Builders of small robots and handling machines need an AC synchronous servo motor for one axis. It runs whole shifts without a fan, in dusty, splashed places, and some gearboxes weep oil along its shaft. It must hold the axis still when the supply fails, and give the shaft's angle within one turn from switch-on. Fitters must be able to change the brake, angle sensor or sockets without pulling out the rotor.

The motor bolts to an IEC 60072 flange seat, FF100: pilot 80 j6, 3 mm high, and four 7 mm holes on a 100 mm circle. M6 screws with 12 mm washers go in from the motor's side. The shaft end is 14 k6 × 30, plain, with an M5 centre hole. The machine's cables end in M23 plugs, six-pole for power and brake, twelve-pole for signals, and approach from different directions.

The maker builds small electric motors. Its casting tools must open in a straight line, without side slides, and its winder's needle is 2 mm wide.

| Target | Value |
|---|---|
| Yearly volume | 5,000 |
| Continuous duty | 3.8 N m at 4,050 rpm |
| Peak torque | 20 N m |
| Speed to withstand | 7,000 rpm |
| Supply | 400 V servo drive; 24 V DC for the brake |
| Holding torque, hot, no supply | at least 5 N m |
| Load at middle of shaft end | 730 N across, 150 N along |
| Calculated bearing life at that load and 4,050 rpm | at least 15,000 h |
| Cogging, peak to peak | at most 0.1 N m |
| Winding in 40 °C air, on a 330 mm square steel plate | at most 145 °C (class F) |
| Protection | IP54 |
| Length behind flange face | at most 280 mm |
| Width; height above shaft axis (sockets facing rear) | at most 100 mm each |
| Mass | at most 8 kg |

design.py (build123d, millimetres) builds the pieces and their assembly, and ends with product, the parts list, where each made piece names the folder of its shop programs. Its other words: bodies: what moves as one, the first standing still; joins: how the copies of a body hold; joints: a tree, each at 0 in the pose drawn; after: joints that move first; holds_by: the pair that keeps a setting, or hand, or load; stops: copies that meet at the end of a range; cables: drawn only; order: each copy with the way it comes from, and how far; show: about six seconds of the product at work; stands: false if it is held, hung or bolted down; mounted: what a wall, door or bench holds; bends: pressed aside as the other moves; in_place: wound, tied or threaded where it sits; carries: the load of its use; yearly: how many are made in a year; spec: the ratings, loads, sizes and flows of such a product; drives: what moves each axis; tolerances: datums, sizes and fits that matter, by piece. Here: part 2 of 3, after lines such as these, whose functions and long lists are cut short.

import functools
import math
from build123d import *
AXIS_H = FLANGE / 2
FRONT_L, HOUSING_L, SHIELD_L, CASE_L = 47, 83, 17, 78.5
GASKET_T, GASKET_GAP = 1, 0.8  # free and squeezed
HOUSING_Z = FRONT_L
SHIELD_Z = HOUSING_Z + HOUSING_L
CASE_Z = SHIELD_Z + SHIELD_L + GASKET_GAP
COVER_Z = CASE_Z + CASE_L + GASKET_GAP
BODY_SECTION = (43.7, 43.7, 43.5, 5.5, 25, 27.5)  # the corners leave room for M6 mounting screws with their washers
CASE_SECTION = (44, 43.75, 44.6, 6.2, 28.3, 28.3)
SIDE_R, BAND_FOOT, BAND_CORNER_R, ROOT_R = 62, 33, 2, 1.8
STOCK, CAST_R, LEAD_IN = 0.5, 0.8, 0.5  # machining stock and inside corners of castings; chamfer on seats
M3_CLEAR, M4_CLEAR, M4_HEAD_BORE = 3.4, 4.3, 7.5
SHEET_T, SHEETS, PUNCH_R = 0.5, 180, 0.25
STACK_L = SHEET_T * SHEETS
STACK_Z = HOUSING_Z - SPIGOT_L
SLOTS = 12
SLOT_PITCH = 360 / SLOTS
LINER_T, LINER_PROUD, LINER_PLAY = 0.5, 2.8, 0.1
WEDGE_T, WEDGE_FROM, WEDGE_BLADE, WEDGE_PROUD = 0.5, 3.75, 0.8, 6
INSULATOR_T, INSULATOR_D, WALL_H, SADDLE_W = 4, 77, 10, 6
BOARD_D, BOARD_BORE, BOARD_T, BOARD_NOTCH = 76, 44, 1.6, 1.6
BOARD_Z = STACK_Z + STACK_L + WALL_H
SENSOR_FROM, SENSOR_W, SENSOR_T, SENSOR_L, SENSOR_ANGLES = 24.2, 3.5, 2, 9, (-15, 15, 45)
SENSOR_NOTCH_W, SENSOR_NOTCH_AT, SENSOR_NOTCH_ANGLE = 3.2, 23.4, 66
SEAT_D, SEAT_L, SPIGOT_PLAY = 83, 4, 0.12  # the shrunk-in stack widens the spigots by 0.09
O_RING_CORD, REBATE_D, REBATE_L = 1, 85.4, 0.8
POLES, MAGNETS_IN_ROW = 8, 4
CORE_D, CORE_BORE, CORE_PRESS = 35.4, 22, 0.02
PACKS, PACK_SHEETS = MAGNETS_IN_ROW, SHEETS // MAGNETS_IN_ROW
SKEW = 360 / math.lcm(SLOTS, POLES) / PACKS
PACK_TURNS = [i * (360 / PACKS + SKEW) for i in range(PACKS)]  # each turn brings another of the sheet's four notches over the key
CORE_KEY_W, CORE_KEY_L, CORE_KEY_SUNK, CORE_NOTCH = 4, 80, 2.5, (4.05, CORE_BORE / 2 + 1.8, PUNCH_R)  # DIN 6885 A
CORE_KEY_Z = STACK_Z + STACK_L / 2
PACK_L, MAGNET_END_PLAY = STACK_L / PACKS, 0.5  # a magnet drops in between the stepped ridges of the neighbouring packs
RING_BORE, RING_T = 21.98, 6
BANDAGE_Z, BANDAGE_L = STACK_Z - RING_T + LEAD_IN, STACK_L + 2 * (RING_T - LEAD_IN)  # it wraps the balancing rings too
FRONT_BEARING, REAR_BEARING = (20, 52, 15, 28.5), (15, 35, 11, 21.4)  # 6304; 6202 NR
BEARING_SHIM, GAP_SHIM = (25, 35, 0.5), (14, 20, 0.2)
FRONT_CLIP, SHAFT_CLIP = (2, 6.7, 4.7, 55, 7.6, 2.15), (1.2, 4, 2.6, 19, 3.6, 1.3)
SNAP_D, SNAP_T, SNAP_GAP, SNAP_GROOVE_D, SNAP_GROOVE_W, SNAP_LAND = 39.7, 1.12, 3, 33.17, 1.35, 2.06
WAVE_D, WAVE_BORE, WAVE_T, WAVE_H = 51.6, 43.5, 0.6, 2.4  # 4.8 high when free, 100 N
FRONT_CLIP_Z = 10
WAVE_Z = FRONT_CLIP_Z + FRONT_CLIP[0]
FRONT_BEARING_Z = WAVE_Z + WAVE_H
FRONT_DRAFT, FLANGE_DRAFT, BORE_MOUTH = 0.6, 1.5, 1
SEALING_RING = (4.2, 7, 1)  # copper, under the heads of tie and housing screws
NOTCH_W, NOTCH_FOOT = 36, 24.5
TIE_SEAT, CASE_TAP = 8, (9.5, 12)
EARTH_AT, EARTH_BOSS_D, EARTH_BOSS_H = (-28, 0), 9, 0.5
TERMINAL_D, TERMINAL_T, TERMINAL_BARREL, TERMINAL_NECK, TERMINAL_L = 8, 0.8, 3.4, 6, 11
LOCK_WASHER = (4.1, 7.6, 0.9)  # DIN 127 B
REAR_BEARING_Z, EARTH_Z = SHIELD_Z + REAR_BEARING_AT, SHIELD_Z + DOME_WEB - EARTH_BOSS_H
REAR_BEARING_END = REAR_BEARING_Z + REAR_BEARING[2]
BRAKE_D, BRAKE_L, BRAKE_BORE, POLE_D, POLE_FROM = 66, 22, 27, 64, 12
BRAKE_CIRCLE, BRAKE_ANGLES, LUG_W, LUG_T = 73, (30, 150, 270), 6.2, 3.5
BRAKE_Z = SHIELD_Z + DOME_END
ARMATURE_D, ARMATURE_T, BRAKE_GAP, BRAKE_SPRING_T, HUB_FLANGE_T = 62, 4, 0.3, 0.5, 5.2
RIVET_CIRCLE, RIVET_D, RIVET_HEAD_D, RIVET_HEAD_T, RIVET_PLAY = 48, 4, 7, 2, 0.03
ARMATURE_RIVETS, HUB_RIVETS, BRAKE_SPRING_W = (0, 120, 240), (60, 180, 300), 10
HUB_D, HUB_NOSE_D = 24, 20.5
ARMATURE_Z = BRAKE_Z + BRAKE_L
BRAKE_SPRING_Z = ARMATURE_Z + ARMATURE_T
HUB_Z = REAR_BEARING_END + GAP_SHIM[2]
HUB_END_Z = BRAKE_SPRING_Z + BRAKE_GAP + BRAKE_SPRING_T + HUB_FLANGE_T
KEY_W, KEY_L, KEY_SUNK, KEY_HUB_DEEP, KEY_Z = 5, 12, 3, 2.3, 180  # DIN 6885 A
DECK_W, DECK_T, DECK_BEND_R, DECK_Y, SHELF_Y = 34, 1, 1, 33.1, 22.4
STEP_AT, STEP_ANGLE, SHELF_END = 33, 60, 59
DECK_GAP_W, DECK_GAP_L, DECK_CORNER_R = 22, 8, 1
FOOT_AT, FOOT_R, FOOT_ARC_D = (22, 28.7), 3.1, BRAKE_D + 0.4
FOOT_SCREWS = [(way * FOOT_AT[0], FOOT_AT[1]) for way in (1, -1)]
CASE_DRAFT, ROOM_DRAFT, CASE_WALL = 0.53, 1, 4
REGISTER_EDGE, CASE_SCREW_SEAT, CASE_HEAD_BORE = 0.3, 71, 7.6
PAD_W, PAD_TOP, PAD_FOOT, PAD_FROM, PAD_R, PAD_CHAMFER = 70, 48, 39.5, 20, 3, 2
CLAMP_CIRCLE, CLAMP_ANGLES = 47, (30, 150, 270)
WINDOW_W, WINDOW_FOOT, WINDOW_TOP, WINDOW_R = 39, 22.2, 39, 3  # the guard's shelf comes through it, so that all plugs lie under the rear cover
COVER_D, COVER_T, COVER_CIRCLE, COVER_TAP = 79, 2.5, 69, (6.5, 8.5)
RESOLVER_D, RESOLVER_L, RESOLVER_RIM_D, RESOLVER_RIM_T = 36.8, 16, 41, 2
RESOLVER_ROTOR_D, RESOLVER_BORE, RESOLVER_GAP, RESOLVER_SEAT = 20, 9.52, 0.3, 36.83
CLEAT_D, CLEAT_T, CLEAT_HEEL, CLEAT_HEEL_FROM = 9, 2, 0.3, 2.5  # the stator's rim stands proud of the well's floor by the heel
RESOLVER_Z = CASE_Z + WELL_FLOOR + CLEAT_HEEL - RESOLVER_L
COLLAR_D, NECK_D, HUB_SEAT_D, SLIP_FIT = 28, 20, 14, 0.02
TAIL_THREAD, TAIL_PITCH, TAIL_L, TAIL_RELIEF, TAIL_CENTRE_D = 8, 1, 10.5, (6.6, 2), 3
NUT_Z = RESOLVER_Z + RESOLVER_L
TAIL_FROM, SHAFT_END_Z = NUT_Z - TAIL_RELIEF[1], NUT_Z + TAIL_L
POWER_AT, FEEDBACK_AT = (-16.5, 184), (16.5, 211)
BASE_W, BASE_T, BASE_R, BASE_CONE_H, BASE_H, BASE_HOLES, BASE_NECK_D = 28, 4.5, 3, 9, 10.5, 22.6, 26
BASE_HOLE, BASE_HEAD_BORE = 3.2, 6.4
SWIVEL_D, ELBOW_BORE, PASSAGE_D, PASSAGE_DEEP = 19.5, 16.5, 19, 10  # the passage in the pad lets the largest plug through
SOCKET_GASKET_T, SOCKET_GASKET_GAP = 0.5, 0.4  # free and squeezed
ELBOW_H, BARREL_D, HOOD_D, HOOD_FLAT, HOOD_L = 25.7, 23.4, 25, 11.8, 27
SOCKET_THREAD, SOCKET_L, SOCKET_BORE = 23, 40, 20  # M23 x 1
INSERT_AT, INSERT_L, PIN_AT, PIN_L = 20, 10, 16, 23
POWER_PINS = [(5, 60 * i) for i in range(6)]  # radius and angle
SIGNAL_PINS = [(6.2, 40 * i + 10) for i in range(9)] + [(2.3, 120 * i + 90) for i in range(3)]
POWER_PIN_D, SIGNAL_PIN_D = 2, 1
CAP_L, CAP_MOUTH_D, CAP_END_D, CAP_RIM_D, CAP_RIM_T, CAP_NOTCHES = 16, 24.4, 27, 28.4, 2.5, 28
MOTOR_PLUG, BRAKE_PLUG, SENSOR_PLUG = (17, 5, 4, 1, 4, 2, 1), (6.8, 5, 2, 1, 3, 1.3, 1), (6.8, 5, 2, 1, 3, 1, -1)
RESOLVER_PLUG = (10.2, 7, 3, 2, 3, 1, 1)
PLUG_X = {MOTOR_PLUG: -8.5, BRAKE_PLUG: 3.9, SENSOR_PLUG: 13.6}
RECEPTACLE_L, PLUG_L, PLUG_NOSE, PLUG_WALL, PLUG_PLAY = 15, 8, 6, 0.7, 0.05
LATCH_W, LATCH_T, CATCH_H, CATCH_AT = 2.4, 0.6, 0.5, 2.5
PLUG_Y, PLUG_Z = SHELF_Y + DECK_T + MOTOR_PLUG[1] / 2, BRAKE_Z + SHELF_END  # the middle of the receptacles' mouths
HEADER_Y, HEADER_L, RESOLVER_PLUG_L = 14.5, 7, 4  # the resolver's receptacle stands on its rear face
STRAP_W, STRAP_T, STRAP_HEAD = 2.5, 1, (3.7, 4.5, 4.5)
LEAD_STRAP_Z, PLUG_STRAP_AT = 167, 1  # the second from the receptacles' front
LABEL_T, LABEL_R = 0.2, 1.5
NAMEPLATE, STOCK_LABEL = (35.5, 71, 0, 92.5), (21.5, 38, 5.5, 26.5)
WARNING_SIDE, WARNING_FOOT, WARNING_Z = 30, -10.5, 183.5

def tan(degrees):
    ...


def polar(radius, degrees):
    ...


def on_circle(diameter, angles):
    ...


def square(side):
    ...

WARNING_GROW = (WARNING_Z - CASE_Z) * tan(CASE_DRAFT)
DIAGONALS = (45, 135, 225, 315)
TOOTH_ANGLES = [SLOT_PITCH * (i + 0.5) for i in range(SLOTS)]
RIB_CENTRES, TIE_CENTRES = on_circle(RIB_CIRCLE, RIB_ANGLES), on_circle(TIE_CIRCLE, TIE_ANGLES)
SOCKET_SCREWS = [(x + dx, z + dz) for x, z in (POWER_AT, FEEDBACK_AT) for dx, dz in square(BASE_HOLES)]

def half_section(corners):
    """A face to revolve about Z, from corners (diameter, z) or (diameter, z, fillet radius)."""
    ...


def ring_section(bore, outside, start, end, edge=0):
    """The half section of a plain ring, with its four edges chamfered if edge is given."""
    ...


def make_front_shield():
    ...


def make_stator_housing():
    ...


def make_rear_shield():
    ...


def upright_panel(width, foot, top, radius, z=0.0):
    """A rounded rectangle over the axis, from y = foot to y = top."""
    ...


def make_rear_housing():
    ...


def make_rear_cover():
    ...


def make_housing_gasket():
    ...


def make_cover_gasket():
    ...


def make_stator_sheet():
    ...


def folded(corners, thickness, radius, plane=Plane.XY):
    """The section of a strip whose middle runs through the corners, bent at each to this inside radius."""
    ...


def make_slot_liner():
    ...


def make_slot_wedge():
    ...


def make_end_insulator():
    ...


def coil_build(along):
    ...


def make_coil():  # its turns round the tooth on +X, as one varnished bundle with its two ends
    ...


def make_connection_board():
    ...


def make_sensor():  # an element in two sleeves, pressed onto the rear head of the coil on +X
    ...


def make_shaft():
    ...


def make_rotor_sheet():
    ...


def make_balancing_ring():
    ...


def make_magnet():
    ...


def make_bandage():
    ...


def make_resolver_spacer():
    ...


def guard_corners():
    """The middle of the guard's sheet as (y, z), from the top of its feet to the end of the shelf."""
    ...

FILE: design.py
def guard_feet():
    """Both feet below the bend, as they lie on the dome round the brake."""
    top, low = DECK_Y - DECK_BEND_R, FOOT_AT[1] - FOOT_R - 2
    with BuildSketch() as feet:
        add(upright_panel(2 * (FOOT_AT[0] + FOOT_R), low, top - 0.5, FOOT_R))
        with Locations((0, low)):
            Rectangle(DECK_W, top - low, align=(Align.CENTER, Align.MIN))
        Circle(FOOT_ARC_D / 2, mode=Mode.SUBTRACT)
        Rectangle(DECK_GAP_W, 2 * FOOT_ARC_D, mode=Mode.SUBTRACT)
        with Locations(*FOOT_SCREWS):
            Circle(M3_CLEAR / 2, mode=Mode.SUBTRACT)
    return feet.sketch


def make_lead_guard():
    with BuildPart() as guard:
        extrude(folded(guard_corners(), DECK_T, DECK_BEND_R, Plane.YZ), amount=DECK_W / 2, both=True)
        fillet(guard.faces().sort_by(Axis.Z)[-1].edges().filter_by(Axis.Y), DECK_CORNER_R)
        extrude(guard_feet(), amount=DECK_T, dir=(0, 0, 1))
        Cylinder(FOOT_ARC_D / 2, 2 * DECK_T, mode=Mode.SUBTRACT)
        with BuildSketch(Plane.XZ):
            RectangleRounded(DECK_GAP_W, 2 * DECK_GAP_L, DECK_CORNER_R)
        extrude(amount=-BRAKE_D, mode=Mode.SUBTRACT)
    return guard.part


def ball_track(bearing, play=0.0):
    bore, outside, width, _ = bearing
    with BuildSketch(Plane.XZ) as track:
        with Locations(((bore + outside) / 4, width / 2)):
            Circle(0.15 * (outside - bore) + play)
    return track.sketch


def make_bearing_inner(bearing):
    bore, _, width, shoulder = bearing
    with BuildPart() as ring:
        revolve(ring_section(bore, shoulder, 0, width, 0.5), Axis.Z)
        revolve(ball_track(bearing, 0.04), Axis.Z, mode=Mode.SUBTRACT)
    return ring.part


def make_bearing_outer(bearing):  # with its row of balls and both shields
    _, outside, width, shoulder = bearing
    lip, gap = outside - 0.36 * (outside - shoulder), shoulder + 0.2
    with BuildPart() as ring:
        revolve(half_section([(gap, 0.5), (lip, 0.5), (lip, 0), (outside, 0, 0.6), (outside, width, 0.6), (lip, width), (lip, width - 0.5),
                              (gap, width - 0.5)]), Axis.Z)
        revolve(ball_track(bearing), Axis.Z)
    return ring.part


def make_grooved_outer(bearing):
    end = bearing[2] - SNAP_LAND
    with BuildPart() as ring:
        add(make_bearing_outer(bearing))
        revolve(ring_section(SNAP_GROOVE_D, SNAP_D, end - SNAP_GROOVE_W, end), Axis.Z, mode=Mode.SUBTRACT)
    return ring.part


def make_snap_ring():
    with BuildPart() as ring:
        revolve(ring_section(SNAP_GROOVE_D, SNAP_D, 0, SNAP_T), Axis.Z)
        Box(SNAP_GAP, SNAP_D, SNAP_T, align=(Align.CENTER, Align.MAX, Align.MIN), mode=Mode.SUBTRACT)
    return ring.part


def make_bore_circlip(clip):  # DIN 472, sprung into its groove, the gap at -Y
    thick, lug, back, groove, gap, _ = clip
    hole = 2.5
    reach, across = groove / 2 - lug + hole, gap / 2 + hole
    turn = math.asin(across / reach)
    with BuildPart() as ring:
        with BuildSketch() as flat:
            Circle(groove / 2 + back)
            with Locations((0, -0.2 * back)):
                Circle(groove / 2 - 0.8 * back, mode=Mode.SUBTRACT)
            with Locations(Rotation(0, 0, math.degrees(turn))):
                with Locations((-gap / 4, -groove / 2)):
                    Rectangle(2 * hole + gap / 2, 2 * lug)
            mirror(about=Plane.YZ)
            Circle(groove / 2, mode=Mode.INTERSECT)
            Rectangle(gap, groove, align=(Align.CENTER, Align.MAX), mode=Mode.SUBTRACT)
            fillet(flat.vertices(), 0.2 * back)
            with Locations(*[(side * across, -reach * math.cos(turn)) for side in (-1, 1)]):
                Circle(hole / 2, mode=Mode.SUBTRACT)
        extrude(amount=thick)
    return ring.part


def make_shaft_circlip():  # DIN 471
    thick, lug, back, groove, gap, _ = SHAFT_CLIP
    hole, inner, across = 2, groove / 2, (gap + lug) / 2
    with BuildPart() as ring:
        with BuildSketch() as flat:
            with Locations((0, 0.2 * back)):
                Circle(inner + 0.8 * back)
            with Locations((-across, -0.6 * inner), (across, -0.6 * inner)):
                Rectangle(lug, inner + lug, align=(Align.CENTER, Align.MAX))
            Circle(inner + lug, mode=Mode.INTERSECT)
            Circle(inner, mode=Mode.SUBTRACT)
            Rectangle(gap, inner + 2 * lug, align=(Align.CENTER, Align.MAX), mode=Mode.SUBTRACT)
            fillet(flat.vertices(), 0.15 * back)
            down = math.sqrt((inner + lug - hole) ** 2 - across**2)
            with Locations((-across, -down), (across, -down)):
                Circle(hole / 2, mode=Mode.SUBTRACT)
        extrude(amount=thick)
    return ring.part


def three_waves(bore, outside, height):
    """A ring that rises from z = 0, at +X, to the height and back three times."""
    rims = [Edge.make_spline([(*polar(d / 2, a), height / 2 - polar(height / 2, 3 * a)[0]) for a in range(0, 360, 10)], periodic=True) for d in (bore, outside)]
    return Face.make_surface_from_curves(*rims)


def make_wave_washer():
    with BuildPart() as washer:
        extrude(three_waves(WAVE_BORE, WAVE_D, WAVE_H - WAVE_T), amount=WAVE_T, dir=(0, 0, 1))
    return washer.part


def make_o_ring():
    with BuildPart() as ring:
        Torus((SEAT_D + O_RING_CORD) / 2, O_RING_CORD / 2)
    return ring.part


def make_brake_body():  # yoke, coil, magnets and both poles; a recess centres it on the bearing and clears the snap ring
    recess, seat, clear = REAR_BEARING_END + BEARING_SHIM[2] - BRAKE_Z, REAR_BEARING[1] + SLIP_FIT, SNAP_T + 0.1
    with BuildPart() as body:
        revolve(half_section([(SNAP_D + 0.5, 0), (BRAKE_D, 0), (BRAKE_D, POLE_FROM), (POLE_D, POLE_FROM), (POLE_D, BRAKE_L - 0.5), (POLE_D - 1, BRAKE_L),
                              (POLE_D - 9, BRAKE_L), (POLE_D - 9, BRAKE_L - 1), (BRAKE_BORE + 16, BRAKE_L - 1), (BRAKE_BORE + 16, BRAKE_L),
                              (BRAKE_BORE, BRAKE_L), (BRAKE_BORE, recess), (seat, recess), (seat, clear + 0.3), (seat + 0.6, clear),
                              (SNAP_D + 0.5, clear)]), Axis.Z)
        with BuildSketch():
            for angle in BRAKE_ANGLES:
                with Locations(polar((BRAKE_CIRCLE - LUG_W) / 2, angle)):
                    SlotCenterToCenter(LUG_W, LUG_W, rotation=angle)
        extrude(amount=LUG_T)
        with Locations(*on_circle(BRAKE_CIRCLE, BRAKE_ANGLES)):
            Hole(M3_CLEAR / 2)
    return body.part


def rivet():
    """Shank and head, as they stand over the spring from z = 0."""
    top = BRAKE_SPRING_T + RIVET_HEAD_T
    with BuildPart() as head:
        revolve(half_section([(0, 0), (RIVET_D, 0), (RIVET_D, BRAKE_SPRING_T), (RIVET_HEAD_D, BRAKE_SPRING_T), (RIVET_HEAD_D, top), (0, top)]), Axis.Z)
    return head.part


def make_brake_armature():  # with its three rivets, and holes for the heads of the hub's
    with BuildPart() as armature:
        revolve(ring_section(BRAKE_BORE + 3, ARMATURE_D, 0, ARMATURE_T), Axis.Z)
        with Locations(*on_circle(RIVET_CIRCLE, HUB_RIVETS)):
            Hole(RIVET_HEAD_D / 2 + RIVET_PLAY)
        with Locations(*[(x, y, ARMATURE_T) for x, y in on_circle(RIVET_CIRCLE, ARMATURE_RIVETS)]):
            add(rivet())
    return armature.part


def make_brake_spring():  # flat when free; the closed brake draws it out by the gap
    with BuildPart() as spring:
        extrude(three_waves(RIVET_CIRCLE - BRAKE_SPRING_W, RIVET_CIRCLE + BRAKE_SPRING_W, BRAKE_GAP), amount=BRAKE_SPRING_T, dir=(0, 0, 1))
        with Locations(*on_circle(RIVET_CIRCLE, ARMATURE_RIVETS + HUB_RIVETS)):
            Cylinder(RIVET_D / 2, ARMATURE_T, mode=Mode.SUBTRACT)
    return spring.part


def make_brake_hub():
    length = HUB_END_Z - HUB_Z
    flange = length - HUB_FLANGE_T
    with BuildPart() as hub:
        revolve(half_section([(HUB_SEAT_D, LEAD_IN), (HUB_SEAT_D + 2 * LEAD_IN, 0), (HUB_NOSE_D, 0), (HUB_NOSE_D, 1), (HUB_D, 3), (HUB_D, flange),
                              (ARMATURE_D, flange), (ARMATURE_D, length - 1), (ARMATURE_D - 2, length), (HUB_SEAT_D, length)]), Axis.Z)
        with BuildSketch():
            Rectangle(KEY_W + SLIP_FIT, HUB_SEAT_D / 2 + KEY_HUB_DEEP, align=(Align.CENTER, Align.MIN))
        extrude(amount=length, mode=Mode.SUBTRACT)
        with Locations(*[(x, y, flange) for x, y in on_circle(RIVET_CIRCLE, ARMATURE_RIVETS)]):
            Cylinder(RIVET_HEAD_D / 2 + RIVET_PLAY, 2 * RIVET_HEAD_T, mode=Mode.SUBTRACT)
        with Locations(*[Location((x, y, flange), (180, 0, 0)) for x, y in on_circle(RIVET_CIRCLE, HUB_RIVETS)]):
            add(rivet())
    return hub.part


def make_key(width, length):
    with BuildPart() as key:
        with BuildSketch():
            SlotOverall(length, width)
        extrude(amount=width)
        chamfer(key.faces().sort_by(Axis.Z)[0].edges() + key.faces().sort_by(Axis.Z)[-1].edges(), 0.3)
    return key.part


def make_resolver_stator():
    bore, rim = RESOLVER_ROTOR_D + 2 * RESOLVER_GAP, RESOLVER_L - RESOLVER_RIM_T
    with BuildPart() as stator:
        revolve(half_section([(bore, 0), (RESOLVER_D - 2, 0), (RESOLVER_D, 1), (RESOLVER_D, rim), (RESOLVER_RIM_D, rim), (RESOLVER_RIM_D, RESOLVER_L),
                              (bore, RESOLVER_L)]), Axis.Z)
        with Locations((0, HEADER_Y, RESOLVER_L + HEADER_L)):
            add(receptacle(RESOLVER_PLUG, HEADER_L))
    return stator.part


def make_resolver_rotor():
    with BuildPart() as rotor:
        revolve(ring_section(RESOLVER_BORE, RESOLVER_ROTOR_D, 0, RESOLVER_L, 0.3), Axis.Z)
    return rotor.part


def make_shaft_nut():  # ISO 10511, with its locking insert
    flats, hexagon, height = 13, 6.8, 9.2
    with BuildPart() as nut:
        with BuildSketch():
            RegularPolygon(flats / 2, 6, major_radius=False)
        extrude(amount=height)
        revolve(half_section([(TAIL_THREAD, 0), (flats, 0), (15.1, 0.8), (15.1, hexagon - 0.8), (flats, hexagon), (12.2, hexagon), (10.4, height),
                              (TAIL_THREAD, height)]), Axis.Z, mode=Mode.INTERSECT)
    return nut.part


def make_servo_cleat():  # its heel lies at +X
    with BuildPart() as cleat:
        revolve(ring_section(3.2, CLEAT_D, -CLEAT_HEEL, CLEAT_T), Axis.Z)
        with Locations((CLEAT_HEEL_FROM, 0, 0)):
            Box(CLEAT_D, CLEAT_D, CLEAT_HEEL, align=(Align.MAX, Align.CENTER, Align.MAX), mode=Mode.SUBTRACT)
    return cleat.part


def make_flat_ring(size):  # a shim or a sealing ring
    bore, outside, thick = size
    with BuildPart() as ring:
        revolve(ring_section(bore, outside, 0, thick), Axis.Z)
    return ring.part


def make_lock_washer():  # pressed flat
    with BuildPart() as washer:
        add(make_flat_ring(LOCK_WASHER))
        Box(LOCK_WASHER[1], 0.5, LOCK_WASHER[2], align=(Align.MIN, Align.CENTER, Align.MIN), mode=Mode.SUBTRACT)
    return washer.part


def screw_shank(size, length):  # its corners, from the tip to the head
    return [(0, -length), (0.77 * size, -length), (size, 0.12 * size - length), (size, 0)]


def make_cap_screw(size, length):  # ISO 4762
    head, key = {3: (5.5, 2.5), 4: (7, 3)}[size]
    with BuildPart() as screw:
        revolve(half_section([*screw_shank(size, length), (head, 0), (head, 0.9 * size), (0.9 * head, size), (0, size)]), Axis.Z)
        with BuildSketch(Plane.XY.offset(size)):
            RegularPolygon(key / 2, 6, major_radius=False)
        extrude(amount=-0.55 * size, mode=Mode.SUBTRACT)
    return screw.part


def make_pan_screw(size, length):  # ISO 7045
    head, height = {3: (5.6, 2.4), 4: (8, 3.1)}[size]
    with BuildPart() as screw:
        revolve(half_section([*screw_shank(size, length), (head, 0), (head, height, 0.6 * height), (0, height)]), Axis.Z)
        with BuildSketch(Plane.XY.offset(height)):
            Rectangle(size, size / 4)
            Rectangle(size / 4, size)
        extrude(amount=-0.6 * height, mode=Mode.SUBTRACT)
    return screw.part


def make_earth_terminal():  # crimp ring M4; the wire leaves along +X
    with BuildPart() as terminal:
        with BuildSketch():
            Circle(TERMINAL_D / 2)
            Rectangle(TERMINAL_NECK + 0.6, 2.8, align=(Align.MIN, Align.CENTER))
            Circle(M4_CLEAR / 2, mode=Mode.SUBTRACT)
        extrude(amount=TERMINAL_T)
        with BuildSketch(Plane.YZ.offset(TERMINAL_NECK)):
            with Locations((0, TERMINAL_BARREL / 2)):
                Circle(TERMINAL_BARREL / 2)
                Circle(TERMINAL_BARREL / 2 - TERMINAL_T, mode=Mode.SUBTRACT)
        extrude(amount=TERMINAL_L - TERMINAL_NECK)
    return terminal.part


def plug_poles(size):
    _, _, columns, rows, pitch, _, _ = size
    return [((i - (columns - 1) / 2) * pitch, (k - (rows - 1) / 2) * pitch) for k in range(rows) for i in range(columns)]


def plug_nose(size, play=0.0):
    """One corner is cut off as its key."""
    width, height, *_, side = size
    with BuildSketch() as nose:
        Rectangle(width - 2 * (PLUG_WALL + play), height - 2 * (PLUG_WALL + play))
        chamfer(nose.vertices().sort_by_distance((side * width, -height, 0))[0], 0.8)
    return nose.sketch


def receptacle(size, length):
    """Its mouth at z = 0, with the catch for the latch on top."""
    width, height, *_, wire, _ = size
    top = height / 2
    with BuildPart() as body:
        with BuildSketch():
            RectangleRounded(width, height, 0.5)
            with Locations(*plug_poles(size)):
                Circle(wire / 2, mode=Mode.SUBTRACT)
        extrude(amount=-length)
        extrude(plug_nose(size), amount=-PLUG_NOSE, mode=Mode.SUBTRACT)
        with BuildSketch(Plane.YZ):
            Polygon((top, -CATCH_AT), (top + CATCH_H, -CATCH_AT), (top + CATCH_H, 0.5 - CATCH_AT), (top, -0.5), align=None)
        extrude(amount=LATCH_W / 2, both=True)
    return body.part


def make_receptacle(size):  # with two ribs that keep it under its tie
    with BuildPart() as body:
        add(receptacle(size, RECEPTACLE_L))
        with Locations(*[(0, size[1] / 2, PLUG_STRAP_AT - RECEPTACLE_L + z) for z in (-0.5, STRAP_W + 0.5)]):
            Box(size[0] - 2, STRAP_T, 0.9, align=(Align.CENTER, Align.MIN, Align.CENTER))
    return body.part


def make_plug(size, length):  # its shoulder at z = 0
    width, height, *_, wire, _ = size
    top, arm, hook = height / 2, height / 2 + CATCH_H + PLUG_PLAY, -CATCH_AT - PLUG_PLAY
    with BuildPart() as plug:
        with BuildSketch():
            RectangleRounded(width, height, 0.5)
        extrude(amount=length)
        extrude(plug_nose(size, PLUG_PLAY), amount=PLUG_PLAY - PLUG_NOSE)
        with BuildSketch(Plane.YZ):
            Polygon((top, length), (top, length - 1), (arm, length - 1), (arm, hook), (top + PLUG_PLAY, hook), (top + PLUG_PLAY, hook - 0.5), (arm, hook - 1.5),
                    (arm + LATCH_T, hook - 1.5), (arm + LATCH_T, length), align=None)
        extrude(amount=LATCH_W / 2, both=True)
        with Locations(*plug_poles(size)):
            Hole(wire / 2)
    return plug.part


def cable_tie(inside, head):
    """A tie drawn tight round this outline; its head stands out along +X from the place given."""
    with BuildPart() as tie:
        extrude(offset(inside, amount=STRAP_T, mode=Mode.PRIVATE), amount=STRAP_W, dir=(0, 0, 1))
        extrude(inside, amount=STRAP_W, dir=(0, 0, 1), mode=Mode.SUBTRACT)
        with Locations((head[0] + STRAP_T / 2, head[1], STRAP_W / 2)):
            Box(*STRAP_HEAD, align=(Align.MIN, Align.CENTER, Align.CENTER))
    return tie.part


def make_lead_tie():  # round the brake, the guard's deck and the leads on it
    radius, edge, lead_d = BRAKE_D / 2, (DECK_W / 2, DECK_Y + DECK_T), MOTOR_PLUG[5]
    touch = math.degrees(math.atan2(edge[1], edge[0]) - math.acos(radius / math.hypot(*edge)))
    side = [polar(radius, touch), edge, (edge[0] - lead_d, edge[1] + lead_d)]
    with BuildSketch() as inside:
        with BuildLine():
            Polyline(*side, *[(-x, y) for x, y in side[::-1]])
            CenterArc((0, 0), radius, 180 - touch, 180 + 2 * touch)
        make_face()
    return cable_tie(inside.sketch, (radius, 0))


def make_plug_tie():  # round the shelf and the receptacles
    height = DECK_T + MOTOR_PLUG[1]
    with BuildSketch() as inside:
        Rectangle(DECK_W, height, align=(Align.CENTER, Align.MIN))
    return cable_tie(inside.sketch, (DECK_W / 2, height / 2))


def socket_footprint(bore):
    with BuildSketch() as flat:
        RectangleRounded(BASE_W, BASE_W, BASE_R)
        Circle(bore / 2, mode=Mode.SUBTRACT)
        with Locations(*square(BASE_HOLES)):
            Circle(BASE_HOLE / 2, mode=Mode.SUBTRACT)
    return flat.sketch


def make_socket_gasket():
    with BuildPart() as gasket:
        extrude(socket_footprint(PASSAGE_D), amount=SOCKET_GASKET_T)
    return gasket.part


def make_socket_base():
    with BuildPart() as base:
        with BuildSketch():
            RectangleRounded(BASE_W, BASE_W, BASE_R)
        extrude(amount=BASE_H)
        revolve(half_section([(0, 0), (1.4 * BASE_W, 0), (1.4 * BASE_W, BASE_T), (BASE_NECK_D, BASE_CONE_H), (BASE_NECK_D, BASE_H), (0, BASE_H)]),
                Axis.Z, mode=Mode.INTERSECT)
        revolve(half_section([(0, 0), (ELBOW_BORE, 0), (ELBOW_BORE, 2), (SWIVEL_D, 2), (SWIVEL_D, BASE_H), (0, BASE_H)]), Axis.Z, mode=Mode.SUBTRACT)
        with Locations(*[(x, y, BASE_H) for x, y in square(BASE_HOLES)]):
            CounterBoreHole(BASE_HOLE / 2, BASE_HEAD_BORE / 2, BASE_H - BASE_T)
    return base.part


def mitred(diameter, foot, reach):
    """A leg that rises from z = foot and turns, in a mitre, to y = reach."""
    with BuildPart() as elbow:
        with BuildLine() as way:
            Polyline((0, 0, foot), (0, 0, ELBOW_H), (0, reach, ELBOW_H))
        with BuildSketch(Plane.XY.offset(foot)):
            Circle(diameter / 2)
        sweep(path=way.wire(), transition=Transition.RIGHT)
    return elbow.part


def barrel_plane(y):
    return Plane((0, y, ELBOW_H), x_dir=(1, 0, 0), z_dir=(0, 1, 0))


def make_socket_elbow():
    with BuildPart() as hood:
        add(mitred(HOOD_D, BASE_H + 0.5, HOOD_L))
        with BuildSketch(Plane.YZ):
            Polygon((-HOOD_FLAT, BASE_H), (-3, BASE_H), (12, ELBOW_H - 2), (HOOD_L, ELBOW_H - 2), (HOOD_L, ELBOW_H + HOOD_FLAT), (-10, ELBOW_H + HOOD_FLAT),
                    (-HOOD_FLAT, ELBOW_H + 10), align=None)
        extrude(amount=HOOD_D, both=True, mode=Mode.INTERSECT)
    with BuildPart() as elbow:
        add(mitred(BARREL_D, BASE_H, HOOD_L))
        split(bisect_by=Plane((0, -10, ELBOW_H + HOOD_FLAT - 0.5), z_dir=(0, -1, 1)), keep=Keep.BOTTOM)
        add(hood.part)
        revolve(ring_section(0, SWIVEL_D, 2, BASE_H), Axis.Z)
        for y in (15, 21):
            with BuildSketch(barrel_plane(y)):
                Circle(BARREL_D / 2 + 0.4)
            extrude(amount=3)
        with BuildSketch(barrel_plane(HOOD_L)):
            Circle(SOCKET_THREAD / 2)
        extrude(amount=SOCKET_L - HOOD_L)
        split(bisect_by=Plane.XY.offset(ELBOW_H + HOOD_FLAT), keep=Keep.BOTTOM)
        add(mitred(ELBOW_BORE, 0, SOCKET_L), mode=Mode.SUBTRACT)
        with BuildSketch(barrel_plane(INSERT_AT)):
            Circle(SOCKET_BORE / 2)
        extrude(amount=SOCKET_L, mode=Mode.SUBTRACT)
    return elbow.part


def make_insert(pins, pin_d):  # with its keyway
    with BuildPart() as insert:
        with BuildSketch():
            Circle(SOCKET_BORE / 2)
            with Locations((0, -SOCKET_BORE / 2)):
                Rectangle(2, 3, mode=Mode.SUBTRACT)
            with Locations(*[polar(*pin) for pin in pins]):
                Circle(pin_d / 2, mode=Mode.SUBTRACT)
        extrude(amount=INSERT_L)
    return insert.part


def make_pin(diameter):
    with BuildPart() as pin:
        revolve(half_section([(0, 0), (diameter + 0.8, 0), (diameter + 0.8, INSERT_AT - PIN_AT), (diameter, INSERT_AT - PIN_AT),
                              (diameter, PIN_L, 0.4 * diameter), (0, PIN_L)]), Axis.Z)
    return pin.part


def make_dust_cap():
    rim = CAP_L - CAP_RIM_T
    with BuildPart() as cap:
        revolve(half_section([(SOCKET_THREAD, 0), (CAP_MOUTH_D, 0), (CAP_END_D, rim), (CAP_RIM_D, rim), (CAP_RIM_D, CAP_L), (0, CAP_L),
                              (0, SOCKET_L - HOOD_L), (SOCKET_THREAD, SOCKET_L - HOOD_L)]), Axis.Z)
        with BuildSketch(Plane.XY.offset(rim)):
            with PolarLocations(CAP_RIM_D / 2 + 0.3, CAP_NOTCHES):
                Circle(0.8)
        extrude(amount=CAP_RIM_T, mode=Mode.SUBTRACT)
    return cap.part


def make_label(size):
    with BuildPart() as label:
        with BuildSketch():
            RectangleRounded(size[0], size[1], LABEL_R)
        extrude(amount=LABEL_T)
    return label.part


def make_nameplate():
    return make_label(NAMEPLATE)


def make_stock_label():
    return make_label(STOCK_LABEL)


def make_warning_label():  # it follows the curve of the motor's side
    radius = SIDE_R + WARNING_GROW
    with BuildPart() as label:
        with BuildSketch(Plane.ZY) as triangle:
            Polygon((-WARNING_SIDE / 2, WARNING_FOOT), (WARNING_SIDE / 2, WARNING_FOOT), (0, WARNING_FOOT + WARNING_SIDE / 2 * tan(60)), align=None)
            fillet(triangle.vertices(), LABEL_R)
        extrude(amount=5, both=True)
        with BuildSketch():
            with Locations((-radius, 0)):
                Circle(radius + LABEL_T)
                Circle(radius, mode=Mode.SUBTRACT)
        extrude(amount=WARNING_SIDE, both=True, mode=Mode.INTERSECT)
    return label.part


# Places in the assembly
MOTOR = Plane((0, 0, AXIS_H), x_dir=(-1, 0, 0), z_dir=(0, 1, 0))
FLIP = Rotation(180, 0, 0)
UPRIGHT = Rotation(-90, 0, 180)  # a piece's z to the motor's Y, its y to the motor's Z
SOCKET_Y = PAD_TOP + SOCKET_GASKET_GAP
GASKET_SUNK, SOCKET_GASKET_SUNK = (GASKET_T - GASKET_GAP) / 2, (SOCKET_GASKET_T - SOCKET_GASKET_GAP) / 2


def at(z, x=0.0, y=0.0, turn=0.0):
    """A place in the motor's frame."""
    return MOTOR.location * Location((x, y, z), (0, 0, turn))


def on_pad(place, height=SOCKET_Y):
    return at(place[1], place[0], height) * UPRIGHT


def in_barrel(place, along, pin=(0, 0)):
    x, y = polar(*pin)
    return at(place[1] + along, place[0] + x, SOCKET_Y + ELBOW_H + y)


if __name__ == "__main__":
    stator_sheet, rotor_sheet, liner, insulator, coil = make_stator_sheet(), make_rotor_sheet(), make_slot_liner(), make_end_insulator(), make_coil()
    magnet, balancing_ring, sensor, o_ring, cleat = make_magnet(), make_balancing_ring(), make_sensor(), make_o_ring(), make_servo_cleat()
    wedge, sealing_ring, guard_screw = make_slot_wedge(), make_flat_ring(SEALING_RING), make_cap_screw(3, 6)
    socket_gasket, dust_cap = make_socket_gasket(), make_dust_cap()
    power_pin, signal_pin = make_pin(POWER_PIN_D), make_pin(SIGNAL_PIN_D)
    tie_screw, case_screw, brake_screw = make_cap_screw(4, 100), make_cap_screw(4, 80), make_cap_screw(3, 8)
    socket_screw, cover_screw, cleat_screw = make_pan_screw(3, 10), make_pan_screw(3, 8), make_pan_screw(3, 8)
    tie_seats, case_seats = [at(SHIELD_Z + TIE_SEAT, *p) for p in TIE_CENTRES], [at(CASE_Z + CASE_SCREW_SEAT, *p) for p in RIB_CENTRES]
    sockets, stack_end = (POWER_AT, FEEDBACK_AT), STACK_Z + STACK_L
    cleats, sensors = [at(NUT_Z, *polar(CLAMP_CIRCLE / 2, a), turn=a) for a in CLAMP_ANGLES], [at(STACK_Z + STACK_L / 2, turn=a) for a in SENSOR_ANGLES]
    mouths = {size: at(PLUG_Z, x, PLUG_Y) for size, x in PLUG_X.items()}
    stock_label_y = BODY_SECTION[1] + (FRONT_L - STOCK_LABEL[3]) * tan(FRONT_DRAFT)
    assembly = Compound(children=[
        at(0) * make_front_shield(),  # Front shield-1
        at(HOUSING_Z) * make_stator_housing(),  # Stator housing-1
        at(SHIELD_Z) * make_rear_shield(),  # Rear shield-1
        at(CASE_Z) * make_rear_housing(),  # Rear housing-1
        at(COVER_Z) * make_rear_cover(),  # Rear cover-1
        at(CASE_Z - GASKET_GAP - GASKET_SUNK) * make_housing_gasket(),  # Housing gasket-1
        at(COVER_Z - GASKET_GAP - GASKET_SUNK) * make_cover_gasket(),  # Cover gasket-1
        *[at(z) * o_ring for z in (HOUSING_Z - REBATE_L / 2, SHIELD_Z + REBATE_L / 2)],  # O-ring
        *[at(STACK_Z + SHEET_T * i) * stator_sheet for i in range(SHEETS)],  # Stator sheet
        *[at(STACK_Z - LINER_PROUD, turn=SLOT_PITCH * i) * liner for i in range(SLOTS)],  # Slot liner
        at(STACK_Z, turn=SLOT_PITCH) * FLIP * insulator,  # End insulator-1
        at(stack_end) * insulator,  # End insulator-2
        *[at(STACK_Z + STACK_L / 2, turn=angle) * coil for angle in TOOTH_ANGLES],  # Coil
        *[at(STACK_Z - WEDGE_PROUD, turn=SLOT_PITCH * i) * wedge for i in range(SLOTS)],  # Slot wedge
        at(BOARD_Z) * make_connection_board(),  # Connection board-1
        sensors[0] * make_sensor(),  # Temperature sensor-1
        *[place * sensor for place in sensors[1:]],  # Thermistor
        at(0) * make_shaft(),  # Shaft-1
        at(CORE_KEY_Z, y=CORE_BORE / 2 - CORE_KEY_SUNK) * Rotation(-90, 0, 90) * make_key(CORE_KEY_W, CORE_KEY_L),  # Core key-1
        *[at(STACK_Z + SHEET_T * i, turn=PACK_TURNS[i // PACK_SHEETS]) * rotor_sheet for i in range(SHEETS)],  # Rotor sheet
        *[at(z) * balancing_ring for z in (STACK_Z - RING_T, stack_end)],  # Balancing ring
        *[at(STACK_Z + PACK_L * i + MAGNET_END_PLAY / 2, turn=360 / POLES * k + SKEW * i) * magnet for i in range(MAGNETS_IN_ROW) for k in range(POLES)],  # Magnet

        at(BANDAGE_Z) * make_bandage(),  # Bandage-1
        at(FRONT_BEARING_Z) * make_bearing_inner(FRONT_BEARING),  # Front bearing inner ring-1
        at(FRONT_BEARING_Z) * make_bearing_outer(FRONT_BEARING),  # Front bearing outer ring-1
        at(REAR_BEARING_Z) * make_bearing_inner(REAR_BEARING),  # Rear bearing inner ring-1
        at(REAR_BEARING_Z) * make_grooved_outer(REAR_BEARING),  # Rear bearing outer ring-1
        at(FRONT_CLIP_Z, turn=135) * make_bore_circlip(FRONT_CLIP),  # Front circlip-1
        at(BRAKE_Z) * make_snap_ring(),  # Rear circlip-1
        at(REAR_BEARING_END) * make_flat_ring(BEARING_SHIM),  # Bearing shim-1
        at(REAR_BEARING_END) * make_flat_ring(GAP_SHIM),  # Gap shim-1
        at(FRONT_BEARING_Z - SHAFT_CLIP[0], turn=135) * make_shaft_circlip(),  # Shaft circlip-1
        at(WAVE_Z, turn=105) * make_wave_washer(),  # Wave washer-1
        at(BRAKE_Z) * make_brake_body(),  # Brake body-1
        at(BRAKE_Z) * make_lead_guard(),  # Lead guard-1
        *[at(BRAKE_Z + DECK_T, *place) * guard_screw for place in FOOT_SCREWS],  # Guard screw
        at(ARMATURE_Z) * make_brake_armature(),  # Brake armature-1
        at(BRAKE_SPRING_Z) * make_brake_spring(),  # Brake spring-1
        at(HUB_Z) * make_brake_hub(),  # Brake hub-1
        at(KEY_Z, y=HUB_SEAT_D / 2 - KEY_SUNK) * Rotation(-90, 0, 90) * make_key(KEY_W, KEY_L),  # Key-1
        at(HUB_END_Z) * make_resolver_spacer(),  # Resolver spacer-1
        at(RESOLVER_Z) * make_resolver_rotor(),  # Resolver rotor-1
        at(RESOLVER_Z) * make_resolver_stator(),  # Resolver stator-1
        at(NUT_Z) * make_shaft_nut(),  # Shaft nut-1
        *[place * cleat for place in cleats],  # Servo cleat
        *[place * Pos(0, 0, CLEAT_T) * cleat_screw for place in cleats],  # Cleat screw
        at(EARTH_Z, *EARTH_AT, turn=90) * FLIP * make_earth_terminal(),  # Earth terminal-1
        at(EARTH_Z - TERMINAL_T, *EARTH_AT) * FLIP * make_lock_washer(),  # Earth washer-1
        at(EARTH_Z - TERMINAL_T - LOCK_WASHER[2], *EARTH_AT) * FLIP * make_pan_screw(4, 6),  # Earth screw-1
        mouths[MOTOR_PLUG] * make_receptacle(MOTOR_PLUG),  # Motor receptacle-1
        mouths[BRAKE_PLUG] * make_receptacle(BRAKE_PLUG),  # Brake receptacle-1
        mouths[SENSOR_PLUG] * make_receptacle(SENSOR_PLUG),  # Sensor receptacle-1
        mouths[MOTOR_PLUG] * make_plug(MOTOR_PLUG, PLUG_L),  # Motor plug-1
        mouths[BRAKE_PLUG] * make_plug(BRAKE_PLUG, PLUG_L),  # Brake plug-1
        mouths[SENSOR_PLUG] * make_plug(SENSOR_PLUG, PLUG_L),  # Sensor plug-1
        at(NUT_Z + HEADER_L, y=HEADER_Y) * make_plug(RESOLVER_PLUG, RESOLVER_PLUG_L),  # Resolver plug-1
        at(LEAD_STRAP_Z) * make_lead_tie(),  # Lead tie-1
        at(PLUG_Z - RECEPTACLE_L + PLUG_STRAP_AT, y=SHELF_Y) * make_plug_tie(),  # Plug tie-1
        *[at(BRAKE_Z + LUG_T, *place) * brake_screw for place in on_circle(BRAKE_CIRCLE, BRAKE_ANGLES)],  # Brake screw
        *[seat * sealing_ring for seat in tie_seats + case_seats],  # Sealing ring
        *[seat * Pos(0, 0, SEALING_RING[2]) * tie_screw for seat in tie_seats],  # Tie screw
        *[seat * Pos(0, 0, SEALING_RING[2]) * case_screw for seat in case_seats],  # Housing screw
        *[at(COVER_Z + COVER_T, *place) * cover_screw for place in on_circle(COVER_CIRCLE, DIAGONALS)],  # Cover screw
        *[on_pad(place, PAD_TOP - SOCKET_GASKET_SUNK) * socket_gasket for place in sockets],  # Socket gasket
        on_pad(POWER_AT) * make_socket_base(),  # Power socket flange-1
        on_pad(FEEDBACK_AT) * make_socket_base(),  # Feedback socket flange-1
        *[on_pad(place, SOCKET_Y + BASE_T) * socket_screw for place in SOCKET_SCREWS],  # Socket screw
        on_pad(POWER_AT) * make_socket_elbow(),  # Power socket-1
        on_pad(FEEDBACK_AT) * make_socket_elbow(),  # Feedback socket-1
        in_barrel(POWER_AT, INSERT_AT) * make_insert(POWER_PINS, POWER_PIN_D),  # Power insert-1
        in_barrel(FEEDBACK_AT, INSERT_AT) * make_insert(SIGNAL_PINS, SIGNAL_PIN_D),  # Feedback insert-1
        *[in_barrel(POWER_AT, PIN_AT, pin) * power_pin for pin in POWER_PINS],  # Power pin
        *[in_barrel(FEEDBACK_AT, PIN_AT, pin) * signal_pin for pin in SIGNAL_PINS],  # Signal pin
        *[in_barrel(place, HOOD_L) * dust_cap for place in sockets],  # Dust cap
        on_pad(NAMEPLATE[2:], BODY_SECTION[1]) * make_nameplate(),  # Nameplate-1
        on_pad(STOCK_LABEL[2:], stock_label_y) * Rotation(-FRONT_DRAFT, 0, 0) * make_stock_label(),  # Stock label-1
        at(WARNING_Z, CASE_SECTION[0] + WARNING_GROW) * Rotation(0, CASE_DRAFT, 0) * make_warning_label(),  # Warning label-1
    ])


# Directions, copies and leads of the product
FRONT, REAR, UP, DOWN = [0, -1, 0], [0, 1, 0], [0, 0, 1], [0, 0, -1]


def world(x, y, z):
    return [round(-x, 2), round(z, 2), round(y + AXIS_H, 2)]


def heading(x, y, z):
    return [round(v, 3) for v in Vector(-x, z, y).normalized()]


def copies(name, count):
    return [f"{name}-{i + 1}" for i in range(count)]


def one_by_one(names, way, travel):
    return [{"put": [name], "from": way, "travel": travel} for name in names]


def lead(diameter, colour, *points):
    """A wire through points (place, direction) of the motor's frame; a third item names the socket's elbow that carries the point."""
    return {"d": diameter, "finish": f"{colour} plastic",
            "through": [[body[0] if body else "frame", world(*place), heading(*way)] for place, way, *body in points]}


UPWARD, BACKWARD, FORWARD = (0, 1, 0), (0, 0, 1), (0, 0, -1)
ROOF_LANE, LOOP_R = WINDOW_TOP - 1.1, 6  # the sockets' leads run back under the roof, and turn down to their plugs in a loop
CONTACT_Z = PLUG_Z - PLUG_NOSE
LANES = {size: [x + pole[0] for pole in plug_poles(size)] for size, x in PLUG_X.items()}


def beside(radius, angle, aside, z):
    """A place at this radius and angle, shifted aside along the tangent."""
    (x, y), (dx, dy) = polar(radius, angle), polar(aside, angle + 90)
    return x + dx, y + dy, z


def tangent(angle, way=1):
    return *polar(way, angle + 90), 0


def over_guard(size, pole, *points):
    """From the points given along the guard's deck, under the tie, and down its step into a receptacle."""
    x, y, start, end = LANES[size][pole], DECK_Y + DECK_T + size[5] / 2, BRAKE_Z + STEP_AT - 0.7, PLUG_Z - RECEPTACLE_L
    return [*points, ((x, y, LEAD_STRAP_Z), BACKWARD), ((x, y, start), BACKWARD), ((x, (y + PLUG_Y) / 2, (start + end) / 2), (0, -4, 1)),
            ((x, PLUG_Y, end), BACKWARD), ((x, PLUG_Y, CONTACT_Z), BACKWARD)]


def into_socket(place, pin, x, y, bend):
    """Forward under the roof at x and y, up through the pad, and round the elbow to the tail of a pin."""
    across, up = polar(*pin)
    rise, pin_x, pin_y, pin_z = place[1] + y - ROOF_LANE, place[0] + across, SOCKET_Y + ELBOW_H + up, place[1] - up
    elbow = "power elbow" if place == POWER_AT else "feedback elbow"
    return [((x, y, rise + bend), FORWARD), ((x, y + bend, rise), UPWARD), ((pin_x, pin_y - bend, pin_z), UPWARD, elbow),
            ((pin_x, pin_y, pin_z + bend), BACKWARD, elbow), ((pin_x, pin_y, place[1] + PIN_AT), BACKWARD, elbow)]


def socket_lead(size, pole, place, pin, rise_x):
    """From a plug on the shelf round the loop under the rear cover to its socket."""
    x, end, bend = LANES[size][pole], PLUG_Z + PLUG_L, min(3.3 * size[5], LOOP_R)
    loop = [((x, y, end + bend), UPWARD) for y in sorted({round(PLUG_Y + bend, 1), round(ROOF_LANE - bend, 1)})]
    return [((x, PLUG_Y, CONTACT_Z), BACKWARD), ((x, PLUG_Y, end), BACKWARD), *loop, ((x, ROOF_LANE, end), FORWARD),
            *into_socket(place, pin, rise_x, ROOF_LANE, bend)]


def power_leads(size, pole, pin, colour, *points):
    """The motor's lead to its receptacle, and the power socket's lead to its plug."""
    rise_x = POWER_AT[0] + 0.55 * (LANES[size][pole] + 4.5)
    return [lead(size[5], colour, *over_guard(size, pole, *points)), lead(size[5], colour, *socket_lead(size, pole, POWER_AT, POWER_PINS[pin], rise_x))]


def out_of_brake(pole):
    x = LANES[BRAKE_PLUG][pole]
    return (x, math.sqrt((BRAKE_D / 2) ** 2 - x**2), BRAKE_Z + 2.5), (0, 1, 1)


def sensor_end(index, side, along=SENSOR_W / 2, way=1):
    """Where a lead leaves one end of a sensor, heading anticlockwise or, with way -1, clockwise."""
    z = STACK_Z + STACK_L + INSULATOR_T + coil_build(SENSOR_FROM + along) + SENSOR_T / 4
    return beside(SENSOR_FROM + along, SENSOR_ANGLES[index], side * SENSOR_L / 2, z), tangent(SENSOR_ANGLES[index], way)


def sensor_leads(pole, pin, colour, *points):
    """Through the notches of board and rear shield to the receptacle; from the plug to the feedback socket."""
    x, y, _ = beside(SENSOR_NOTCH_AT, SENSOR_NOTCH_ANGLE, 0.7 - 1.4 * pole, 0)
    lane = LANES[SENSOR_PLUG][pole]
    way_out = [((x, y, BOARD_Z + BOARD_T / 2), BACKWARD), ((lane, NOTCH_FOOT + 3, BRAKE_Z - 5), (0, 3, 1)), ((lane, DECK_Y + 2, BRAKE_Z), BACKWARD)]
    return [lead(SENSOR_PLUG[5], colour, *over_guard(SENSOR_PLUG, pole, *points, *way_out)),
            lead(SENSOR_PLUG[5], colour, *socket_lead(SENSOR_PLUG, pole, FEEDBACK_AT, SIGNAL_PINS[pin], lane + 3.3))]


def resolver_lead(pole, pin, colour):
    """From the plug on the resolver up under the rear cover, between the other loops, and to the feedback socket."""
    (x, y), mouth, bend = plug_poles(RESOLVER_PLUG)[pole], NUT_Z + HEADER_L, 3.5
    end, lane = mouth + RESOLVER_PLUG_L, (LANES[BRAKE_PLUG][1] + LANES[SENSOR_PLUG][0]) / 2 + 0.4 * x
    back, top = end + bend + 0.7 - 0.45 * y, ROOF_LANE - 0.7 - 0.45 * y
    return lead(RESOLVER_PLUG[5], colour, ((x, HEADER_Y + y, mouth - PLUG_NOSE), BACKWARD), ((x, HEADER_Y + y, back - bend), BACKWARD),
                ((x, HEADER_Y + y + bend, back), UPWARD), ((lane, top - bend, back), UPWARD), ((lane, top, back - bend), FORWARD),
                *into_socket(FEEDBACK_AT, SIGNAL_PINS[pin], lane + 3.3, top, bend))


def screwed_in(seat):
    """The way of a socket's screw."""
    place = POWER_AT if seat[0] < 0 else FEEDBACK_AT
    return {"from": UP, "travel": 45} if seat[1] < place[1] else {"path": [[0, 0, 10.2], [math.copysign(5, place[0] - seat[0]), 0, 0], [0, 0, 35]]}


def made(folder, material, finish, **more):
    return {"folder": folder, "material": material, "finish": finish, **more}


def bought(name, material, finish, grams, **more):
    return {"bought": name, "material": material, "finish": finish, "grams": grams, **more}


def thread(size, start, end, male=False):
    return {"male": male, "d": size[0], "pitch": size[2], "from": list(start), "to": list(end)}


BLACK = "#34353a paint"
STATOR_SHEETS, ROTOR_SHEETS, MAGNETS = copies("Stator sheet", SHEETS), copies("Rotor sheet", SHEETS), copies("Magnet", POLES * MAGNETS_IN_ROW)
COILS, LINERS, WEDGES = copies("Coil", SLOTS), copies("Slot liner", SLOTS), copies("Slot wedge", SLOTS)
ROTOR_PACKS = [ROTOR_SHEETS[i * PACK_SHEETS:(i + 1) * PACK_SHEETS] for i in range(PACKS)]
RECEPTACLES, PLUGS = [[f"{name} {half}-1" for name in ("Motor", "Brake", "Sensor")] for half in ("receptacle", "plug")]
SENSORS = ["Temperature sensor-1", *copies("Thermistor", 2)]
POWER_SOCKET = ["Power socket-1", "Power insert-1", *copies("Power pin", len(POWER_PINS))]
FEEDBACK_SOCKET = ["Feedback socket-1", "Feedback insert-1", *copies("Signal pin", len(SIGNAL_PINS))]
POWER_UNIT = "angled M23 power socket with friction swivel, 270 deg, flange holes 22.6 x 22.6, 6 pins, 630 V 28 A"
FEEDBACK_UNIT = "angled M23 signal socket with friction swivel, 270 deg, flange holes 22.6 x 22.6, 12 pins, 160 V 7 A"
SWIVEL, SWIVEL_ASIDE = 270, 90
RINGS, SEALING_RINGS = copies("Balancing ring", 2), copies("Sealing ring", 8)
ARMATURE_UNIT = "armature set of a permanent-magnet brake 8 N m, bore 14"
FRONT_BEARING_UNIT = "deep-groove ball bearing 6304-2Z C3, 20 x 52 x 15, high-temperature polyurea grease"
REAR_BEARING_UNIT = "deep-groove ball bearing 6202-2ZN C3 with snap ring groove, 15 x 35 x 11, rated at 8.06 kN or more, high-temperature polyurea grease"
SLEEVED = "double insulated in polyimide sleeves, 4 kV, 200 C"

product = {
    "name": "AC synchronous servo motor, 89 mm frame, with resolver and holding brake",
    "yearly": 5000,
    "pieces": {
        "Front shield": made("front_shield", "aluminium A380", BLACK, inside="aluminium"),  # flange face and pilot are masked and stay bright too
        "Stator housing": made("stator_housing", "aluminium 6063-T6", BLACK),
        "Rear shield": made("rear_shield", "aluminium A380", BLACK),
        "Rear housing": made("rear_housing", "aluminium A380", BLACK),
        "Rear cover": made("rear_cover", "aluminium A380", BLACK),  # the seats under its screw heads are masked, so that the screws earth it
        "Housing gasket": made("housing_gasket", "rubber FKM", "black rubber"),
        "Cover gasket": made("cover_gasket", "rubber FKM", "black rubber"),
        "Stator sheet": made("stator_sheet", "electrical steel M400-50A", "grey steel"),
        "Slot liner": made("slot_liner", "PPSU", "#d9b36a plastic"),
        "Slot wedge": made("slot_wedge", "PPSU", "#d9b36a plastic"),
        "End insulator": made("end_insulator", "PPS-GF40", "black plastic"),
        "Connection board": made("connection_board", "FR4", "green"),
        "Shaft": made("shaft", "steel C45", "bright steel", threads=[thread((TAIL_THREAD, 0, TAIL_PITCH), (0, 0, SHAFT_END_Z), (0, 0, NUT_Z), True)]),
        "Rotor sheet": made("rotor_sheet", "electrical steel M400-50A", "grey steel"),
        "Balancing ring": made("balancing_ring", "brass C360", "brass"),
        "Resolver spacer": made("resolver_spacer", "free-cutting steel 11SMnPb30", "blackened steel"),
        "Lead guard": made("lead_guard", "stainless steel 304", "stainless steel"),
        "Nameplate": made("nameplate", "PET", "#dcdde0 plastic"),
        "Stock label": made("stock_label", "PET", "#6678c4 plastic"),
        "Warning label": bought("self-adhesive warning triangle ISO 7010, 30 mm", "PET", "#cdc52f plastic", 0.1),
        "Coil": bought("enamelled copper wire 0.75, grade 2, class H, 10.1 m, 0.39 ohm, 4.7 A", "copper", "copper", 41),
        "Temperature sensor": bought(f"silicon temperature sensor KTY83, {SLEEVED}", "polyimide", "white plastic", 0.1),
        "Thermistor": bought(f"PTC thermistor 150 C, DIN 44081, {SLEEVED}", "polyimide", "blue plastic", 0.1),
        "Magnet": bought("sintered NdFeB arc magnet N42UH, 22 x 14 x 3", "neodymium", "nickel", 6.6),
        "Bandage": bought("glass banding tape in epoxy, 0.15 x 10", "glass fibre", "#b9a56a plastic", 7.8),
        "Front bearing inner ring": bought(FRONT_BEARING_UNIT, "bearing steel 100Cr6", "bright steel", 38),
        "Front bearing outer ring": bought(FRONT_BEARING_UNIT, "bearing steel 100Cr6", "blackened steel", 106),
        "Rear bearing inner ring": bought(REAR_BEARING_UNIT, "bearing steel 100Cr6", "bright steel", 13),
        "Rear bearing outer ring": bought(REAR_BEARING_UNIT, "bearing steel 100Cr6", "bright steel", 32),
        "Front circlip": bought("bore circlip DIN 472 52 x 2, groove 55 x 2.15", "spring steel", "blackened spring steel", 8.8, flexible=True),
        "Rear circlip": bought("locating snap ring SP35 for a bearing, ISO 464, 39.7 x 1.12", "spring steel", "blackened spring steel", 3.2, flexible=True),
        "Shaft circlip": bought("shaft circlip DIN 471 20 x 1.2, groove 19 x 1.3", "spring steel", "blackened spring steel", 1.3, flexible=True),
        "Bearing shim": bought("shim ring 25 x 35 x 0.5, steel, DIN 988", "steel", "bright steel", 1.85),
        "Gap shim": bought("shim ring 14 x 20 x 0.2, steel, DIN 988", "steel", "bright steel", 0.25),
        # The 6304 has the outside diameter of the 6205, and takes its washer.
        "Wave washer": bought("wave spring washer for bearing 6205, 51.6 x 43.5 x 0.6, 100 N", "spring steel", "blackened spring steel", 2.85, flexible=True),
        "O-ring": {"bought": "ORING 83x1", "material": "rubber FKM"},
        "Brake body": bought("magnet body of a permanent-magnet brake 8 N m, 24 V 0.65 A, three lugs on a circle of 73", "steel", "zinc steel", 465),
        "Brake armature": bought(ARMATURE_UNIT, "steel", "grey steel", 71),
        "Brake spring": bought(ARMATURE_UNIT, "spring steel", "blackened spring steel", 5.6, flexible=True),
        "Brake hub": bought(ARMATURE_UNIT, "steel", "bright steel", 169),
        "Key": bought("parallel key DIN6885 A 5 x 5 x 12, steel C45", "steel C45", "bright steel", 2.14),
        "Core key": bought("parallel key DIN6885 A 4 x 4 x 80, steel C45", "steel C45", "bright steel", 9.8),
        "Resolver rotor": bought("rotor of a frameless resolver, size 15, bore 9.52", "steel", "bright steel", 26),
        "Resolver stator": bought("stator of a frameless resolver, size 15, one pole pair, 7 V 4 kHz, with a keyed 6-pole receptacle", "steel", "bright steel", 70),
        "Shaft nut": {"bought": "ISO10511 M8x1"},
        "Servo cleat": bought("servo cleat for M3, 9 across, heel 0.3", "stainless steel 303", "bright steel", 0.9),
        "Cleat screw": {"bought": "ISO7045 M3x8"},
        "Earth terminal": bought("crimp ring terminal M4, 0.5-1.5 mm2, bare", "copper, tinned", "tin", 0.6),
        "Earth washer": bought("spring lock washer M4, DIN 127 B, 4.1 x 7.6 x 0.9", "spring steel", "zinc steel", 0.19),
        "Earth screw": {"bought": "ISO7045 M4x6"},
        "Motor receptacle": bought("keyed wire receptacle, 4 poles, pitch 4, 600 V 9 A, for 1 mm2", "PA6-GF30 V0", "grey plastic", 2),
        "Motor plug": bought("keyed, latching wire plug, 4 poles, pitch 4, 600 V 9 A, for 1 mm2", "PA6-GF30 V0", "grey plastic", 1.8),
        "Brake receptacle": bought("keyed wire receptacle, 2 poles, pitch 3, 5 A, for 0.5 mm2", "PA6-GF30 V0", "black plastic", 0.7),
        "Brake plug": bought("keyed, latching wire plug, 2 poles, pitch 3, 5 A, for 0.5 mm2", "PA6-GF30 V0", "black plastic", 0.6),
        "Sensor receptacle": bought("keyed wire receptacle, 2 poles, pitch 3, 2 A, for 0.14 mm2", "PA6-GF30 V0", "white plastic", 0.7),
        "Sensor plug": bought("keyed, latching wire plug, 2 poles, pitch 3, 2 A, for 0.14 mm2", "PA6-GF30 V0", "white plastic", 0.6),
        "Resolver plug": bought("keyed, latching wire plug, 6 poles, pitch 3, 2 A, for 0.14 mm2", "PA6-GF30 V0", "black plastic", 1),
        "Lead tie": bought("heat-resistant cable tie PA46, 2.5 x 250", "PA46", "grey plastic", 0.7, flexible=True),
        "Plug tie": bought("heat-resistant cable tie PA46, 2.5 x 100", "PA46", "grey plastic", 0.3, flexible=True),
        "Sealing ring": bought("flat copper sealing washer 4.2 x 7 x 1, for M4", "copper", "copper", 0.22),
        # Every screw but the earth screw, which has its lock washer, is also set with thread locker
        "Brake screw": {"bought": "ISO4762 M3x8"},
        "Guard screw": {"bought": "ISO4762 M3x6"},
        "Tie screw": {"bought": "ISO4762 M4x100"},
        "Housing screw": {"bought": "ISO4762 M4x80", "finish": "blackened steel"},
        "Cover screw": {"bought": "ISO7045 M3x8", "finish": "blackened steel"},
        "Socket screw": {"bought": "ISO7045 M3x10", "finish": "blackened steel"},
        "Socket gasket": bought("flat gasket for an M23 socket flange, holes 22.6 x 22.6", "rubber FKM", "black rubber", 0.4),
        "Power socket flange": bought(POWER_UNIT, "zinc", BLACK, 19),
        "Power socket": bought(POWER_UNIT, "zinc", BLACK, 75),
        "Power insert": bought(POWER_UNIT, "PA6-GF30 V0", "grey plastic", 4),
        "Power pin": bought(POWER_UNIT, "brass", "gold", 0.7),
        "Feedback socket flange": bought(FEEDBACK_UNIT, "zinc", BLACK, 19),
        "Feedback socket": bought(FEEDBACK_UNIT, "zinc", BLACK, 75),
        "Feedback insert": bought(FEEDBACK_UNIT, "PA6-GF30 V0", "grey plastic", 4),
        "Signal pin": bought(FEEDBACK_UNIT, "brass", "gold", 0.2),
        "Dust cap": bought("push-on dust cap for an M23 socket", "LDPE", "#34353a plastic", 3),
    },
    "bodies": {
        "frame": ["Front shield-1"],
        "rotor": ["Shaft-1", *ROTOR_SHEETS, *MAGNETS, *RINGS, "Bandage-1", "Front bearing inner ring-1", "Rear bearing inner ring-1", "Shaft circlip-1",
                  "Core key-1", "Gap shim-1", "Key-1", "Brake hub-1", "Brake spring-1", "Resolver spacer-1", "Resolver rotor-1", "Shaft nut-1"],
        "armature": ["Brake armature-1"],
        "power elbow": [*POWER_SOCKET, "Dust cap-1"],
        "feedback elbow": [*FEEDBACK_SOCKET, "Dust cap-2"],
    },
    "joins": [
        *[[a, b, "glue"] for pack in (STATOR_SHEETS, *ROTOR_PACKS) for a, b in zip(pack, pack[1:])],  # bonding varnish
        # Shrunk on over retaining compound for 200 C, which keeps the grip and the way for the heat when the housing is hot
        *[[sheet, "Stator housing-1", "press"] for sheet in STATOR_SHEETS[3:-1]],
        # Each pack is pushed on over the same compound, in its bore and its key notch, so that it has no play where the punched bore comes out wide
        *[[sheet, "Shaft-1", "press"] for sheet in ROTOR_SHEETS + RINGS],
        *[[magnet, ROTOR_PACKS[i // POLES][PACK_SHEETS // 2], "glue"] for i, magnet in enumerate(MAGNETS)],
        *[["Bandage-1", under, "glue"] for under in MAGNETS + RINGS],
        *[[coil, "End insulator-2", "tie"] for coil in COILS],  # wound round its tooth, the liners and both insulators, then varnished
        *[[coil, "Connection board-1", "solder"] for coil in COILS],
        *[[wedge, liner, "glue"] for wedge, liner in zip(WEDGES, LINERS)],  # by the winding's varnish
        *[[sensor, COILS[TOOTH_ANGLES.index(angle % 360)], "glue"] for sensor, angle in zip(SENSORS, SENSOR_ANGLES)],  # heat-conducting epoxy, before the varnish
        ["Front bearing inner ring-1", "Shaft-1", "press"], ["Rear bearing inner ring-1", "Shaft-1", "press"],
        ["Front circlip-1", "Front shield-1", "snap"], ["Rear circlip-1", "Rear bearing outer ring-1", "snap"],
        ["Lead tie-1", "Brake body-1", "tie"], *[["Plug tie-1", held, "tie"] for held in ("Lead guard-1", *RECEPTACLES)],
        *[[plug, mate, "snap"] for plug, mate in zip([*PLUGS, "Resolver plug-1"], [*RECEPTACLES, "Resolver stator-1"])],
        ["Dust cap-1", "Power socket-1", "press"], ["Dust cap-2", "Feedback socket-1", "press"],
        ["Nameplate-1", "Stator housing-1", "glue"], ["Stock label-1", "Front shield-1", "glue"], ["Warning label-1", "Rear housing-1", "glue"],
    ],
